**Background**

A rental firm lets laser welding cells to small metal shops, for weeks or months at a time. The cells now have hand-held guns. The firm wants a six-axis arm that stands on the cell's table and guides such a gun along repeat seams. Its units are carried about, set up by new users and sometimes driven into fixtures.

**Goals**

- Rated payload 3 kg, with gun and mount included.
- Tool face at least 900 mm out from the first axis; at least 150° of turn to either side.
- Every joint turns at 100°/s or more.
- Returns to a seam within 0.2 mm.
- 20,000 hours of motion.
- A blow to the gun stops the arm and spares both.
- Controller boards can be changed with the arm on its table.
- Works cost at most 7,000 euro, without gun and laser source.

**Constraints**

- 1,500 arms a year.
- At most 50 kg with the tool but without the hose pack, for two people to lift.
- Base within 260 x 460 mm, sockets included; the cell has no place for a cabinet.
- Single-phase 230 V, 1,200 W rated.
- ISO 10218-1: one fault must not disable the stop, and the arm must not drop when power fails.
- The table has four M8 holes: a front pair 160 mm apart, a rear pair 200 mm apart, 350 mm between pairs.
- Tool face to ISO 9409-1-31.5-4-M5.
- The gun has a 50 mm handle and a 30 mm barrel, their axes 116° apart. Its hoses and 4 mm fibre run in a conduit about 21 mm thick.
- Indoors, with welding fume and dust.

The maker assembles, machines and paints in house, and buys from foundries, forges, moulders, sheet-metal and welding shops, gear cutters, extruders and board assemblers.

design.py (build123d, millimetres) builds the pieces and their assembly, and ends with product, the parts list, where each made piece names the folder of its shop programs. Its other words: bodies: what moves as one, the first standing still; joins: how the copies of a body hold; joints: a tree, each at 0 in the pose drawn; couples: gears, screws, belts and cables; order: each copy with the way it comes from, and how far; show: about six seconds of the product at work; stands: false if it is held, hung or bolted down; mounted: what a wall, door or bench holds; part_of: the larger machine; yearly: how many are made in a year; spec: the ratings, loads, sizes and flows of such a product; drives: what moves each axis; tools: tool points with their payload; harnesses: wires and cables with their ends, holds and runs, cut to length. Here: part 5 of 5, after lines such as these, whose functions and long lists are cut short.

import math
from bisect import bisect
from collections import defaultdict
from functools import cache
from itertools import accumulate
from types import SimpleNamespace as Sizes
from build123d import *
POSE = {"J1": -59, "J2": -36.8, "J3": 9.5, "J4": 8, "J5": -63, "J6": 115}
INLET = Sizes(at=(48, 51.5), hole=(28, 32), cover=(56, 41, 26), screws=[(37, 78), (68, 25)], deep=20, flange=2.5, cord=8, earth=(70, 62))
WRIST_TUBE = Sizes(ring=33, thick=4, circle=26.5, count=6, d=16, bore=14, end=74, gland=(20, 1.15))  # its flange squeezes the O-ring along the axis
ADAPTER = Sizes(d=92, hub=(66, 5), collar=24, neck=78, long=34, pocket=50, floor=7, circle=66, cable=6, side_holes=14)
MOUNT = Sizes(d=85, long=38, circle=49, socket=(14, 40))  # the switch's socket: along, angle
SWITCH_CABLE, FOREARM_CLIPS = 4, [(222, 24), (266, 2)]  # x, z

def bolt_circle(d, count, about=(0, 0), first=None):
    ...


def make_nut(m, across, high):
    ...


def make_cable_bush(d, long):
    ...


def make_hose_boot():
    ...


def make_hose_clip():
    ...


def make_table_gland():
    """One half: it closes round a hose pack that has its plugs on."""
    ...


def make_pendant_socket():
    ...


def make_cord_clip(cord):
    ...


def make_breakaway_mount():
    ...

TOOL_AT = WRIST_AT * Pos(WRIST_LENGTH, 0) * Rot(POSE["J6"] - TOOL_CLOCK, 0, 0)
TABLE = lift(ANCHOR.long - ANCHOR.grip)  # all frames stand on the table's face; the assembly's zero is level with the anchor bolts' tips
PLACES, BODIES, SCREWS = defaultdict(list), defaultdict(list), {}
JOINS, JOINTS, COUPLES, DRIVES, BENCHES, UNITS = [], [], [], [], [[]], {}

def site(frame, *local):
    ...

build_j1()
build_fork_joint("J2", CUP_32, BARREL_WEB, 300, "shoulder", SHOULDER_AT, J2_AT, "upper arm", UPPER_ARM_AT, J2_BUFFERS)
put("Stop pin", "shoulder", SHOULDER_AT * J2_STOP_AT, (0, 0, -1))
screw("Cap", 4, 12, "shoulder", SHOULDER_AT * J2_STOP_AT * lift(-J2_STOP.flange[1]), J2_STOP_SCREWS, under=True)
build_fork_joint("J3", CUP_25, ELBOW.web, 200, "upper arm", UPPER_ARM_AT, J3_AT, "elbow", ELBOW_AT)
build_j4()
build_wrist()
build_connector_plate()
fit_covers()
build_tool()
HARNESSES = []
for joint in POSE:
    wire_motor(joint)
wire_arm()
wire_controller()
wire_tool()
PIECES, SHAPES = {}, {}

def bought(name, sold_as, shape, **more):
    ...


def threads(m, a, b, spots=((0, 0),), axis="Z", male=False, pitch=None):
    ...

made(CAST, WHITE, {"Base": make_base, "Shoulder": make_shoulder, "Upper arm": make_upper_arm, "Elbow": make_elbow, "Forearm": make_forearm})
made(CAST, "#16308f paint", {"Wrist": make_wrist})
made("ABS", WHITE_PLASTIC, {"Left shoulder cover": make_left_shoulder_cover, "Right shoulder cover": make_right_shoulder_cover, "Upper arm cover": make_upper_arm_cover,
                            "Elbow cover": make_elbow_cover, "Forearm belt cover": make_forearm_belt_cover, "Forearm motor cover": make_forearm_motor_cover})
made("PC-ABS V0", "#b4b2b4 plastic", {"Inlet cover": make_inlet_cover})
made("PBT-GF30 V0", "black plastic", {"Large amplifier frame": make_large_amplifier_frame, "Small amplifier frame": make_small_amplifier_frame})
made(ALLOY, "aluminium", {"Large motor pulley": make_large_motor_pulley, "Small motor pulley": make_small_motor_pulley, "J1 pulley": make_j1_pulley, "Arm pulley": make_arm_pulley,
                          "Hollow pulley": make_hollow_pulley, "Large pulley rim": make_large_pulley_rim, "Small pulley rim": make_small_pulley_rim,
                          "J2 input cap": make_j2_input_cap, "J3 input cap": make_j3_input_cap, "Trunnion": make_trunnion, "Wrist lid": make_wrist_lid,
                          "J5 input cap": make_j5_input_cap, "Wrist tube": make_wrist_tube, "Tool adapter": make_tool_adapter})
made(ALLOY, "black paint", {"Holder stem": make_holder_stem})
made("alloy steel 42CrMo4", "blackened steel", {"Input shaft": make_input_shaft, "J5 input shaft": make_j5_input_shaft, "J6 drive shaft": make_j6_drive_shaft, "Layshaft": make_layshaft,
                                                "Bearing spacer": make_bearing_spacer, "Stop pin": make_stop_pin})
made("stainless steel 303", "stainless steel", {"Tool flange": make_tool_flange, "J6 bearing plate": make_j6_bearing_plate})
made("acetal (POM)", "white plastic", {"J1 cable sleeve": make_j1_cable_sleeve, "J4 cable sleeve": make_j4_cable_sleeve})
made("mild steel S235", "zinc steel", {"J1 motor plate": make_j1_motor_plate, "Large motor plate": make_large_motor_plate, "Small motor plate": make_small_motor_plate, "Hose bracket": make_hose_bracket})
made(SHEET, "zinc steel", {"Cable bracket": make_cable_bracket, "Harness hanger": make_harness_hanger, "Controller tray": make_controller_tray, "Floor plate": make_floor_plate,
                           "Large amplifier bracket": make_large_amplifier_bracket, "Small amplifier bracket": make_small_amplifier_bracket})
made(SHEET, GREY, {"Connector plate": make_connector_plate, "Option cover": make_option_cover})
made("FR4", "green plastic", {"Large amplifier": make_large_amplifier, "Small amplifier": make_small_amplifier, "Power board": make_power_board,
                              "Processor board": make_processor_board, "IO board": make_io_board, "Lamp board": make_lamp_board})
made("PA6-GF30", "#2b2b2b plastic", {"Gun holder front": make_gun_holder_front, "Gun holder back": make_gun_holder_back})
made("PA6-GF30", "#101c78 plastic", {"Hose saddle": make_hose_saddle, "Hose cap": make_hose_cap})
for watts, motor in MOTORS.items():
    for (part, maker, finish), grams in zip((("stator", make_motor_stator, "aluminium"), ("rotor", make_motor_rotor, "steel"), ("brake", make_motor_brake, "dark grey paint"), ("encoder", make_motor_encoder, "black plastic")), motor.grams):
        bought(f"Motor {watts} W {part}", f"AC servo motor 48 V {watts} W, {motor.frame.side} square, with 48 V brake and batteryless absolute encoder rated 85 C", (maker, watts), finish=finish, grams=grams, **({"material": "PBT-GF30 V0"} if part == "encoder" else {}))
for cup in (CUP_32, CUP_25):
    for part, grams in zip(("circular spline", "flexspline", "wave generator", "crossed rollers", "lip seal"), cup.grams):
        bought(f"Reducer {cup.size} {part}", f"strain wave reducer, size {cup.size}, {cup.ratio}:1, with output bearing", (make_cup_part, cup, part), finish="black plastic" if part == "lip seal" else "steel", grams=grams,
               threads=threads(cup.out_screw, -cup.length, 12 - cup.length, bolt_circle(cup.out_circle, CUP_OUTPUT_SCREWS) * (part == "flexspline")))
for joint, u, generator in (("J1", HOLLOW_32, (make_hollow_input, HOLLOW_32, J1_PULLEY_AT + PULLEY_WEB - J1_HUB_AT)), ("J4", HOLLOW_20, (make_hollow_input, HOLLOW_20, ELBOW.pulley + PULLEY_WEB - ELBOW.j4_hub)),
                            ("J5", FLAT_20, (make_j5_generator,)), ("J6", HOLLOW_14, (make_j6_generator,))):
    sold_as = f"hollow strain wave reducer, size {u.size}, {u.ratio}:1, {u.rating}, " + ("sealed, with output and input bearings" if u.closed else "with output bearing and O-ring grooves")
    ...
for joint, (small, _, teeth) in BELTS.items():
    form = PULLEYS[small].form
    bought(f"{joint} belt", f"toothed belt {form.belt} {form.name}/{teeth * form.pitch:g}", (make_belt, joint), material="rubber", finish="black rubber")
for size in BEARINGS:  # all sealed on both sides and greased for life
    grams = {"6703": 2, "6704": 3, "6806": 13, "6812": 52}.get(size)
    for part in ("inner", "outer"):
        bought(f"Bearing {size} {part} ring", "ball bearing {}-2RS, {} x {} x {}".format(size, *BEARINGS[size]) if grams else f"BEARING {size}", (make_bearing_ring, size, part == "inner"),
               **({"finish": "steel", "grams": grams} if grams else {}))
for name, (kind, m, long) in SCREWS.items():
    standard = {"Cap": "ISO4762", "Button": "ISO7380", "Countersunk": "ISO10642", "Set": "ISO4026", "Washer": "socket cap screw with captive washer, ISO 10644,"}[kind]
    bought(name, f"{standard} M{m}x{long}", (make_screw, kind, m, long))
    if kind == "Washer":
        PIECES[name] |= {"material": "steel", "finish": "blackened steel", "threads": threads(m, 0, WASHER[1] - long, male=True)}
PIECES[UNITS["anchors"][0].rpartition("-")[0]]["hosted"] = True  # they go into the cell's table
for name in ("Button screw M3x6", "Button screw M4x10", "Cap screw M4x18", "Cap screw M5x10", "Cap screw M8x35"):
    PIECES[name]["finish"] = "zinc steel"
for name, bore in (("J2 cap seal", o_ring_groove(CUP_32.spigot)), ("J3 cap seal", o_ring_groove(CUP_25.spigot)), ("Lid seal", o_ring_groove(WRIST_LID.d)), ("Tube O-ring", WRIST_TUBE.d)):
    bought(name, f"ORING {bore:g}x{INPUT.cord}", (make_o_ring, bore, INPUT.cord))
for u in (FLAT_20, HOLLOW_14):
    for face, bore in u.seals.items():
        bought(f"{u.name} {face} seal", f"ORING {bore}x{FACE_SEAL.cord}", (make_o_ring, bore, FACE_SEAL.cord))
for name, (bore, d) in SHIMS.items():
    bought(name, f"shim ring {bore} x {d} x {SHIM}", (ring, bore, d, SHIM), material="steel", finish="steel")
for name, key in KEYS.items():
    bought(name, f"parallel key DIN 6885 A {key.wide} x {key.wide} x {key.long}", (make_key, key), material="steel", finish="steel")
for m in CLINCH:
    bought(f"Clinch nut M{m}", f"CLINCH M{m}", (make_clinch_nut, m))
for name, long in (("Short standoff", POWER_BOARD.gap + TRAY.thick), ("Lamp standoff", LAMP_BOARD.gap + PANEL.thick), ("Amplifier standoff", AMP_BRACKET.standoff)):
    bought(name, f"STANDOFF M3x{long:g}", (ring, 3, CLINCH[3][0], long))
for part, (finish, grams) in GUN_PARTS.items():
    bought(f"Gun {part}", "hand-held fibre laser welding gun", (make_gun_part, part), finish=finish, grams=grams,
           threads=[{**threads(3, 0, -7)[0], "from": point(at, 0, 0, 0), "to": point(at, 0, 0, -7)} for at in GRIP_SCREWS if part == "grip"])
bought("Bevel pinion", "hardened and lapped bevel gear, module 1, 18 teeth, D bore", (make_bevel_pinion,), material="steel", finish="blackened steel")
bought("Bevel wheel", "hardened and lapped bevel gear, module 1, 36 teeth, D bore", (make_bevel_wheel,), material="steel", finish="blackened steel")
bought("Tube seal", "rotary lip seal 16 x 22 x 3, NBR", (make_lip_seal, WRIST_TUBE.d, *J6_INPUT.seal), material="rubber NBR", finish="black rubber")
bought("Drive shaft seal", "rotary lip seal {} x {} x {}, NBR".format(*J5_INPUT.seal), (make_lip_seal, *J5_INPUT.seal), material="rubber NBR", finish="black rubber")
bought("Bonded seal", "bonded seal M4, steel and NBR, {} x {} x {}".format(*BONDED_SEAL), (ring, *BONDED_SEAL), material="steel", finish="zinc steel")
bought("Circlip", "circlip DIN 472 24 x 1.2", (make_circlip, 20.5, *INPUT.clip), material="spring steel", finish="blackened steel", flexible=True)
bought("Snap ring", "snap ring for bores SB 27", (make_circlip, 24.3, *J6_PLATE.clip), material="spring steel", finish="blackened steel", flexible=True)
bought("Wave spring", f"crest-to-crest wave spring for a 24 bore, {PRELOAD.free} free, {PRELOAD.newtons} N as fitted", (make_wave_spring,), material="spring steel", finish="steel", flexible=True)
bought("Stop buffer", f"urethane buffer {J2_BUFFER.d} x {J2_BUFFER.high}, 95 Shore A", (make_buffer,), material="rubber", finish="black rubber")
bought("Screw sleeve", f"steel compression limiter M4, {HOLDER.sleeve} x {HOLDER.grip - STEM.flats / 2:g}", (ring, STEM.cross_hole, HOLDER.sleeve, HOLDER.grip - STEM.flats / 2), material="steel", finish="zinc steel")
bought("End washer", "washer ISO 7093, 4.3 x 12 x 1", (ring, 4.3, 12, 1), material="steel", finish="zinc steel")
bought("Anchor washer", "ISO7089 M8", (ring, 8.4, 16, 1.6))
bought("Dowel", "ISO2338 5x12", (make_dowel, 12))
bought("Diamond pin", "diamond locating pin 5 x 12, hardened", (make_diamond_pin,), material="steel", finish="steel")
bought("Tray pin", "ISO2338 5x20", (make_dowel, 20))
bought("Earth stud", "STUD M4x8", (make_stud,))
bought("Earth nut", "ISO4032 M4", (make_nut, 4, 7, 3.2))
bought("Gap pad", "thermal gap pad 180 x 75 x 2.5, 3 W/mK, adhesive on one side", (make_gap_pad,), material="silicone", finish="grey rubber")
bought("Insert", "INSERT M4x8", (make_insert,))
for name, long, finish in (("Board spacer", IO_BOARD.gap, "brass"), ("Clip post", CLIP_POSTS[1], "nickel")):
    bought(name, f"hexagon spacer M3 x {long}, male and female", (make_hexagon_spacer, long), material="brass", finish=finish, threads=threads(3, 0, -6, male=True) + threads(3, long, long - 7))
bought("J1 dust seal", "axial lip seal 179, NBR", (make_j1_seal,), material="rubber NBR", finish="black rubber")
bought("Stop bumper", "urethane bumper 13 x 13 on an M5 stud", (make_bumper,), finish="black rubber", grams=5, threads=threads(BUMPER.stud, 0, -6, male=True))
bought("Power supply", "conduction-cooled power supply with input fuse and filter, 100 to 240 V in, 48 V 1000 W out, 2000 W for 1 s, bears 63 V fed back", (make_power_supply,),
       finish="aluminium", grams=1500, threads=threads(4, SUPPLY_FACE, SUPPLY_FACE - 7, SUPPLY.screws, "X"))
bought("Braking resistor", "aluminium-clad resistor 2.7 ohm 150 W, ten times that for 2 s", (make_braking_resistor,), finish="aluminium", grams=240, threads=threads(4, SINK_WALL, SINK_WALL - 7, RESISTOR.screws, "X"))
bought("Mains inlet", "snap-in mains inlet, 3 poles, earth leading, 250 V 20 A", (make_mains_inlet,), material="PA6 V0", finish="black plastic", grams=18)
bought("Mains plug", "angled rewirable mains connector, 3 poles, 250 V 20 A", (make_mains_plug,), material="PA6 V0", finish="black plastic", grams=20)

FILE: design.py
bought("Pendant socket", "round panel socket, 14 poles", (make_pendant_socket,), finish="nickel", grams=30, threads=threads(20, 0, 11, male=True, pitch=1))
bought("Pendant socket nut", "panel nut M20 x 1", (make_nut, 20, 27, 4), material="brass", finish="nickel", threads=threads(20, 0, 4, pitch=1))
bought("Cord clip", "nylon P-clip 8", (make_cord_clip, INLET.cord), material="PA6", finish="white plastic")
bought("Cable clip", "nylon P-clip 4", (make_cord_clip, SWITCH_CABLE), material="PA6", finish="white plastic")
bought("Hose boot", "rubber strain-relief elbow, 45 degrees, for 16 mm conduit", (make_hose_boot,), material="rubber", finish="black rubber")
bought("Hose clip", "nylon P-clip for 16 mm conduit", (make_hose_clip,), material="PA6", finish="black plastic")
bought("Table gland", "half of a split flanged gland for 16 mm conduit", (make_table_gland,), material="PA6", finish="black plastic")
bought("Grommet", "rubber grommet 4 x 14 x 7", (make_cable_bush, WRIST_TUBE.bore, ADAPTER.floor), material="rubber", finish="black rubber")
bought("Cable bush", "rubber grommet 4 x 6 x 14", (make_cable_bush, ADAPTER.cable, (ADAPTER.neck - ADAPTER.pocket) / 2), material="rubber", finish="black rubber")
bought("Breakaway mount", "torch breakaway mount with switch, 24 V", (make_breakaway_mount,), finish="aluminium", grams=520, threads=threads(4, ADAPTER.long + MOUNT.long, ADAPTER.long + MOUNT.long - 8, bolt_circle(MOUNT.circle, 4)))


def copies(name):
    maker, *sizes = SHAPES[name]
    piece = maker(*sizes)
    return [TABLE * at * piece for at in PLACES[name]]


if __name__ == "__main__":
    assembly = Compound(children=[
        *copies("Base"),  # Base
        *copies("Shoulder"),  # Shoulder
        *copies("Upper arm"),  # Upper arm
        *copies("Elbow"),  # Elbow
        *copies("Forearm"),  # Forearm
        *copies("Wrist"),  # Wrist
        *copies("Left shoulder cover"),  # Left shoulder cover
        *copies("Right shoulder cover"),  # Right shoulder cover
        *copies("Upper arm cover"),  # Upper arm cover
        *copies("Elbow cover"),  # Elbow cover
        *copies("Forearm belt cover"),  # Forearm belt cover
        *copies("Forearm motor cover"),  # Forearm motor cover
        *copies("Inlet cover"),  # Inlet cover
        *copies("Large amplifier frame"),  # Large amplifier frame
        *copies("Small amplifier frame"),  # Small amplifier frame
        *copies("Large motor pulley"),  # Large motor pulley
        *copies("Small motor pulley"),  # Small motor pulley
        *copies("J1 pulley"),  # J1 pulley
        *copies("Arm pulley"),  # Arm pulley
        *copies("Hollow pulley"),  # Hollow pulley
        *copies("Large pulley rim"),  # Large pulley rim
        *copies("Small pulley rim"),  # Small pulley rim
        *copies("J2 input cap"),  # J2 input cap
        *copies("J3 input cap"),  # J3 input cap
        *copies("Trunnion"),  # Trunnion
        *copies("Wrist lid"),  # Wrist lid
        *copies("J5 input cap"),  # J5 input cap
        *copies("Wrist tube"),  # Wrist tube
        *copies("Tool adapter"),  # Tool adapter
        *copies("Holder stem"),  # Holder stem
        *copies("Input shaft"),  # Input shaft
        *copies("J5 input shaft"),  # J5 input shaft
        *copies("J6 drive shaft"),  # J6 drive shaft
        *copies("Layshaft"),  # Layshaft
        *copies("Bearing spacer"),  # Bearing spacer
        *copies("Stop pin"),  # Stop pin
        *copies("Tool flange"),  # Tool flange
        *copies("J6 bearing plate"),  # J6 bearing plate
        *copies("J1 cable sleeve"),  # J1 cable sleeve
        *copies("J4 cable sleeve"),  # J4 cable sleeve
        *copies("J1 motor plate"),  # J1 motor plate
        *copies("Large motor plate"),  # Large motor plate
        *copies("Small motor plate"),  # Small motor plate
        *copies("Cable bracket"),  # Cable bracket
        *copies("Harness hanger"),  # Harness hanger
        *copies("Controller tray"),  # Controller tray
        *copies("Floor plate"),  # Floor plate
        *copies("Large amplifier bracket"),  # Large amplifier bracket
        *copies("Small amplifier bracket"),  # Small amplifier bracket
        *copies("Connector plate"),  # Connector plate
        *copies("Option cover"),  # Option cover
        *copies("Large amplifier"),  # Large amplifier
        *copies("Small amplifier"),  # Small amplifier
        *copies("Power board"),  # Power board
        *copies("Processor board"),  # Processor board
        *copies("IO board"),  # IO board
        *copies("Lamp board"),  # Lamp board
        *copies("Gun holder front"),  # Gun holder front
        *copies("Gun holder back"),  # Gun holder back
        *copies("Hose bracket"),  # Hose bracket
        *copies("Hose saddle"),  # Hose saddle
        *copies("Hose cap"),  # Hose cap
        *copies("Motor 300 W stator"),  # Motor 300 W stator
        *copies("Motor 300 W rotor"),  # Motor 300 W rotor
        *copies("Motor 300 W brake"),  # Motor 300 W brake
        *copies("Motor 300 W encoder"),  # Motor 300 W encoder
        *copies("Motor 200 W stator"),  # Motor 200 W stator
        *copies("Motor 200 W rotor"),  # Motor 200 W rotor
        *copies("Motor 200 W brake"),  # Motor 200 W brake
        *copies("Motor 200 W encoder"),  # Motor 200 W encoder
        *copies("Motor 100 W stator"),  # Motor 100 W stator
        *copies("Motor 100 W rotor"),  # Motor 100 W rotor
        *copies("Motor 100 W brake"),  # Motor 100 W brake
        *copies("Motor 100 W encoder"),  # Motor 100 W encoder
        *copies("Reducer 32 circular spline"),  # Reducer 32 circular spline
        *copies("Reducer 32 flexspline"),  # Reducer 32 flexspline
        *copies("Reducer 32 wave generator"),  # Reducer 32 wave generator
        *copies("Reducer 32 crossed rollers"),  # Reducer 32 crossed rollers
        *copies("Reducer 32 lip seal"),  # Reducer 32 lip seal
        *copies("Reducer 25 circular spline"),  # Reducer 25 circular spline
        *copies("Reducer 25 flexspline"),  # Reducer 25 flexspline
        *copies("Reducer 25 wave generator"),  # Reducer 25 wave generator
        *copies("Reducer 25 crossed rollers"),  # Reducer 25 crossed rollers
        *copies("Reducer 25 lip seal"),  # Reducer 25 lip seal
        *copies("J1 wave generator"),  # J1 wave generator
        *copies("Hollow reducer 32 circular spline"),  # Hollow reducer 32 circular spline
        *copies("Hollow reducer 32 flexspline"),  # Hollow reducer 32 flexspline
        *copies("Hollow reducer 32 crossed rollers"),  # Hollow reducer 32 crossed rollers
        *copies("J4 wave generator"),  # J4 wave generator
        *copies("Hollow reducer 20 circular spline"),  # Hollow reducer 20 circular spline
        *copies("Hollow reducer 20 flexspline"),  # Hollow reducer 20 flexspline
        *copies("Hollow reducer 20 crossed rollers"),  # Hollow reducer 20 crossed rollers
        *copies("J5 wave generator"),  # J5 wave generator
        *copies("Flat reducer 20 circular spline"),  # Flat reducer 20 circular spline
        *copies("Flat reducer 20 flexspline"),  # Flat reducer 20 flexspline
        *copies("Flat reducer 20 crossed rollers"),  # Flat reducer 20 crossed rollers
        *copies("J6 wave generator"),  # J6 wave generator
        *copies("Hollow reducer 14 circular spline"),  # Hollow reducer 14 circular spline
        *copies("Hollow reducer 14 flexspline"),  # Hollow reducer 14 flexspline
        *copies("Hollow reducer 14 crossed rollers"),  # Hollow reducer 14 crossed rollers
        *copies("J1 belt"),  # J1 belt
        *copies("J2 belt"),  # J2 belt
        *copies("J3 belt"),  # J3 belt
        *copies("J4 belt"),  # J4 belt
        *copies("J5 belt"),  # J5 belt
        *copies("J6 belt"),  # J6 belt
        *copies("Bearing 684 inner ring"),  # Bearing 684 inner ring
        *copies("Bearing 684 outer ring"),  # Bearing 684 outer ring
        *copies("Bearing 688 inner ring"),  # Bearing 688 inner ring
        *copies("Bearing 688 outer ring"),  # Bearing 688 outer ring
        *copies("Bearing 6703 inner ring"),  # Bearing 6703 inner ring
        *copies("Bearing 6703 outer ring"),  # Bearing 6703 outer ring
        *copies("Bearing 6704 inner ring"),  # Bearing 6704 inner ring
        *copies("Bearing 6704 outer ring"),  # Bearing 6704 outer ring
        *copies("Bearing 6800 inner ring"),  # Bearing 6800 inner ring
        *copies("Bearing 6800 outer ring"),  # Bearing 6800 outer ring
        *copies("Bearing 6802 inner ring"),  # Bearing 6802 inner ring
        *copies("Bearing 6802 outer ring"),  # Bearing 6802 outer ring
        *copies("Bearing 6806 inner ring"),  # Bearing 6806 inner ring
        *copies("Bearing 6806 outer ring"),  # Bearing 6806 outer ring
        *copies("Bearing 6901 inner ring"),  # Bearing 6901 inner ring
        *copies("Bearing 6901 outer ring"),  # Bearing 6901 outer ring
        *copies("Bearing 6812 inner ring"),  # Bearing 6812 inner ring
        *copies("Bearing 6812 outer ring"),  # Bearing 6812 outer ring
        *copies("Cap screw M8x12"),  # Cap screw M8x12
        *copies("Cap screw M5x25"),  # Cap screw M5x25
        *copies("Cap screw M3x8"),  # Cap screw M3x8
        *copies("Cap screw M5x20"),  # Cap screw M5x20
        *copies("Cap screw M5x12"),  # Cap screw M5x12
        *copies("Set screw M4x6"),  # Set screw M4x6
        *copies("Button screw M3x6"),  # Button screw M3x6
        *copies("Cap screw M4x12"),  # Cap screw M4x12
        *copies("Button screw M4x8"),  # Button screw M4x8
        *copies("Button screw M4x12"),  # Button screw M4x12
        *copies("Button screw M4x10"),  # Button screw M4x10
        *copies("Button screw M4x6"),  # Button screw M4x6
        *copies("Cap screw M4x8"),  # Cap screw M4x8
        *copies("Cap screw M8x20"),  # Cap screw M8x20
        *copies("Cap screw M4x14"),  # Cap screw M4x14
        *copies("Cap screw M4x20"),  # Cap screw M4x20
        *copies("Cap screw M6x16"),  # Cap screw M6x16
        *copies("Cap screw M3x20"),  # Cap screw M3x20
        *copies("Cap screw M3x14"),  # Cap screw M3x14
        *copies("Cap screw M4x10"),  # Cap screw M4x10
        *copies("Set screw M3x8"),  # Set screw M3x8
        *copies("Cap screw M3x16"),  # Cap screw M3x16
        *copies("Cap screw M3x12"),  # Cap screw M3x12
        *copies("Cap screw M3x10"),  # Cap screw M3x10
        *copies("Cap screw M4x18"),  # Cap screw M4x18
        *copies("Countersunk screw M2x6"),  # Countersunk screw M2x6
        *copies("Cap screw M3x25"),  # Cap screw M3x25
        *copies("Cap screw M2x5"),  # Cap screw M2x5
        *copies("Cap screw M5x10"),  # Cap screw M5x10
        *copies("Cap screw M8x35"),  # Cap screw M8x35
        *copies("Cap screw M5x14"),  # Cap screw M5x14
        *copies("Cap screw M5x35"),  # Cap screw M5x35
        *copies("Washer screw M4x50"),  # Washer screw M4x50
        *copies("Washer screw M4x35"),  # Washer screw M4x35
        *copies("Button screw M3x8"),  # Button screw M3x8
        *copies("J2 cap seal"),  # J2 cap seal
        *copies("J3 cap seal"),  # J3 cap seal
        *copies("Lid seal"),  # Lid seal
        *copies("Tube O-ring"),  # Tube O-ring
        *copies("Flat reducer 20 hub seal"),  # Flat reducer 20 hub seal
        *copies("Flat reducer 20 flange seal"),  # Flat reducer 20 flange seal
        *copies("Hollow reducer 14 flange seal"),  # Hollow reducer 14 flange seal
        *copies("Pinion shim"),  # Pinion shim
        *copies("End play shim"),  # End play shim
        *copies("Wheel shim"),  # Wheel shim
        *copies("Key"),  # Key
        *copies("Large motor key"),  # Large motor key
        *copies("Small motor key"),  # Small motor key
        *copies("Drive shaft key"),  # Drive shaft key
        *copies("Clinch nut M3"),  # Clinch nut M3
        *copies("Clinch nut M4"),  # Clinch nut M4
        *copies("Short standoff"),  # Short standoff
        *copies("Lamp standoff"),  # Lamp standoff
        *copies("Amplifier standoff"),  # Amplifier standoff
        *copies("Gun head"),  # Gun head
        *copies("Gun handle"),  # Gun handle
        *copies("Gun grip"),  # Gun grip
        *copies("Gun trigger"),  # Gun trigger
        *copies("Gun barrel"),  # Gun barrel
        *copies("Gun nozzle"),  # Gun nozzle
        *copies("Gun wire guide"),  # Gun wire guide
        *copies("Gun ring"),  # Gun ring
        *copies("Gun gas fitting"),  # Gun gas fitting
        *copies("Gun wire fitting"),  # Gun wire fitting
        *copies("Bevel pinion"),  # Bevel pinion
        *copies("Bevel wheel"),  # Bevel wheel
        *copies("Tube seal"),  # Tube seal
        *copies("Drive shaft seal"),  # Drive shaft seal
        *copies("Bonded seal"),  # Bonded seal
        *copies("Circlip"),  # Circlip
        *copies("Snap ring"),  # Snap ring
        *copies("Wave spring"),  # Wave spring
        *copies("Stop buffer"),  # Stop buffer
        *copies("Screw sleeve"),  # Screw sleeve
        *copies("End washer"),  # End washer
        *copies("Anchor washer"),  # Anchor washer
        *copies("Dowel"),  # Dowel
        *copies("Diamond pin"),  # Diamond pin
        *copies("Tray pin"),  # Tray pin
        *copies("Earth stud"),  # Earth stud
        *copies("Earth nut"),  # Earth nut
        *copies("Gap pad"),  # Gap pad
        *copies("Insert"),  # Insert
        *copies("Board spacer"),  # Board spacer
        *copies("J1 dust seal"),  # J1 dust seal
        *copies("Stop bumper"),  # Stop bumper
        *copies("Power supply"),  # Power supply
        *copies("Braking resistor"),  # Braking resistor
        *copies("Mains inlet"),  # Mains inlet
        *copies("Mains plug"),  # Mains plug
        *copies("Pendant socket"),  # Pendant socket
        *copies("Pendant socket nut"),  # Pendant socket nut
        *copies("Cord clip"),  # Cord clip
        *copies("Cable clip"),  # Cable clip
        *copies("Clip post"),  # Clip post
        *copies("Hose boot"),  # Hose boot
        *copies("Hose clip"),  # Hose clip
        *copies("Table gland"),  # Table gland
        *copies("Grommet"),  # Grommet
        *copies("Cable bush"),  # Cable bush
        *copies("Breakaway mount"),  # Breakaway mount
    ])

FLAT_SEAM = [(12, -40, 54, -5, -30, 15), (6, -25, 24, -7, -15, 9), (-1, -17, 7, -9, -6, 3), (-10, -11, -5, -12, 0, -4)]
UPRIGHT_SEAM = [(-7, -14, 17, -3, 96, -33), (-7, -8, 26, 1, 80, -38)]


def weld(seam, seconds):
    """To the start of the seam, then along it at a steady speed."""
    return [{"move": dict(zip(POSE, angles)), "seconds": seconds if k else 1.2, "steady": k > 0} for k, angles in enumerate(seam)]


product = {
    "name": "Six-axis laser welding arm",
    "yearly": 1500,
    "pieces": PIECES,
    "bodies": dict(BODIES),
    "joins": JOINS,
    "joints": JOINTS,
    "couples": COUPLES,
    "drives": DRIVES,
    "tools": [{"on": "Tool flange-1", "at": site(TOOL_AT, 0, 0, 0), "payload_kg": 3}],  # rated; 6 kg at most, with less acceleration
    # Mains, 100 to 240 V, 12 A: inlet to the fused power supply. Earth: inlet to the tray's own screw and the supply (Mains),
    #   tray to the connector plate's stud (Plate earth), and through each motor's frame to its link (bus and motor leads).
    # VIN, 48 V, 21 A, 42 A for a second: power supply to power board (48 V feed). The processor plans the moves within this.
    # +48V: VIN through two DC relays, after a pre-charge; then a 10 A fuse to J1 (J1 bus), a 20 A fuse to the arm (J2 bus),
    #   8 A fuses where the wires get fewer (J3 and J4 bus), and a 12 A slow fuse to the braking chopper, 1080 W at 54 V (Resistor leads).
    # VLOGIC, 48 V, 3 A, not switched: each amplifier makes its 12, 5 and 3.3 V from it (J1 to J6 bus).
    # VSAFE, 48 V, 2 A: VIN through both force-guided relays; pre-charges the drives, holds the six brakes open and lets the gate drivers run (bus and motor leads).
    # +24V: from VLOGIC on the power board; relay coils, processor, IO board and pendant (Control, IO and Pendant link).
    # Each motor and its brake: J3 of the amplifier on that motor (motor lead). Each encoder: its J4 (encoder lead).
    # Stop: two channels through the stop buttons, then the guard or the enabling switch, to the relays (Pendant, IO and Control link).
    #   The relays drop 0.5 to 1.7 s after their channel opens; by then the drives have halted the arm and closed its brakes.
    "harnesses": HARNESSES,
    "order": BENCHES[0],
    "show": [*weld(FLAT_SEAM, 0.6), *weld(UPRIGHT_SEAM, 0.8), {"move": dict.fromkeys(POSE, 0), "seconds": 1.2}],
    "stands": False,
    "mounted": ["Base-1", *UNITS["anchors"], *UNITS["gland"]],
    "part_of": "laser welding cell",
    "spec": {"grams": 42500, "volts": 230, "watts": 1200},  # 40 kg for the arm; the 2.5 kg of gun, mount and holders are an estimate
}
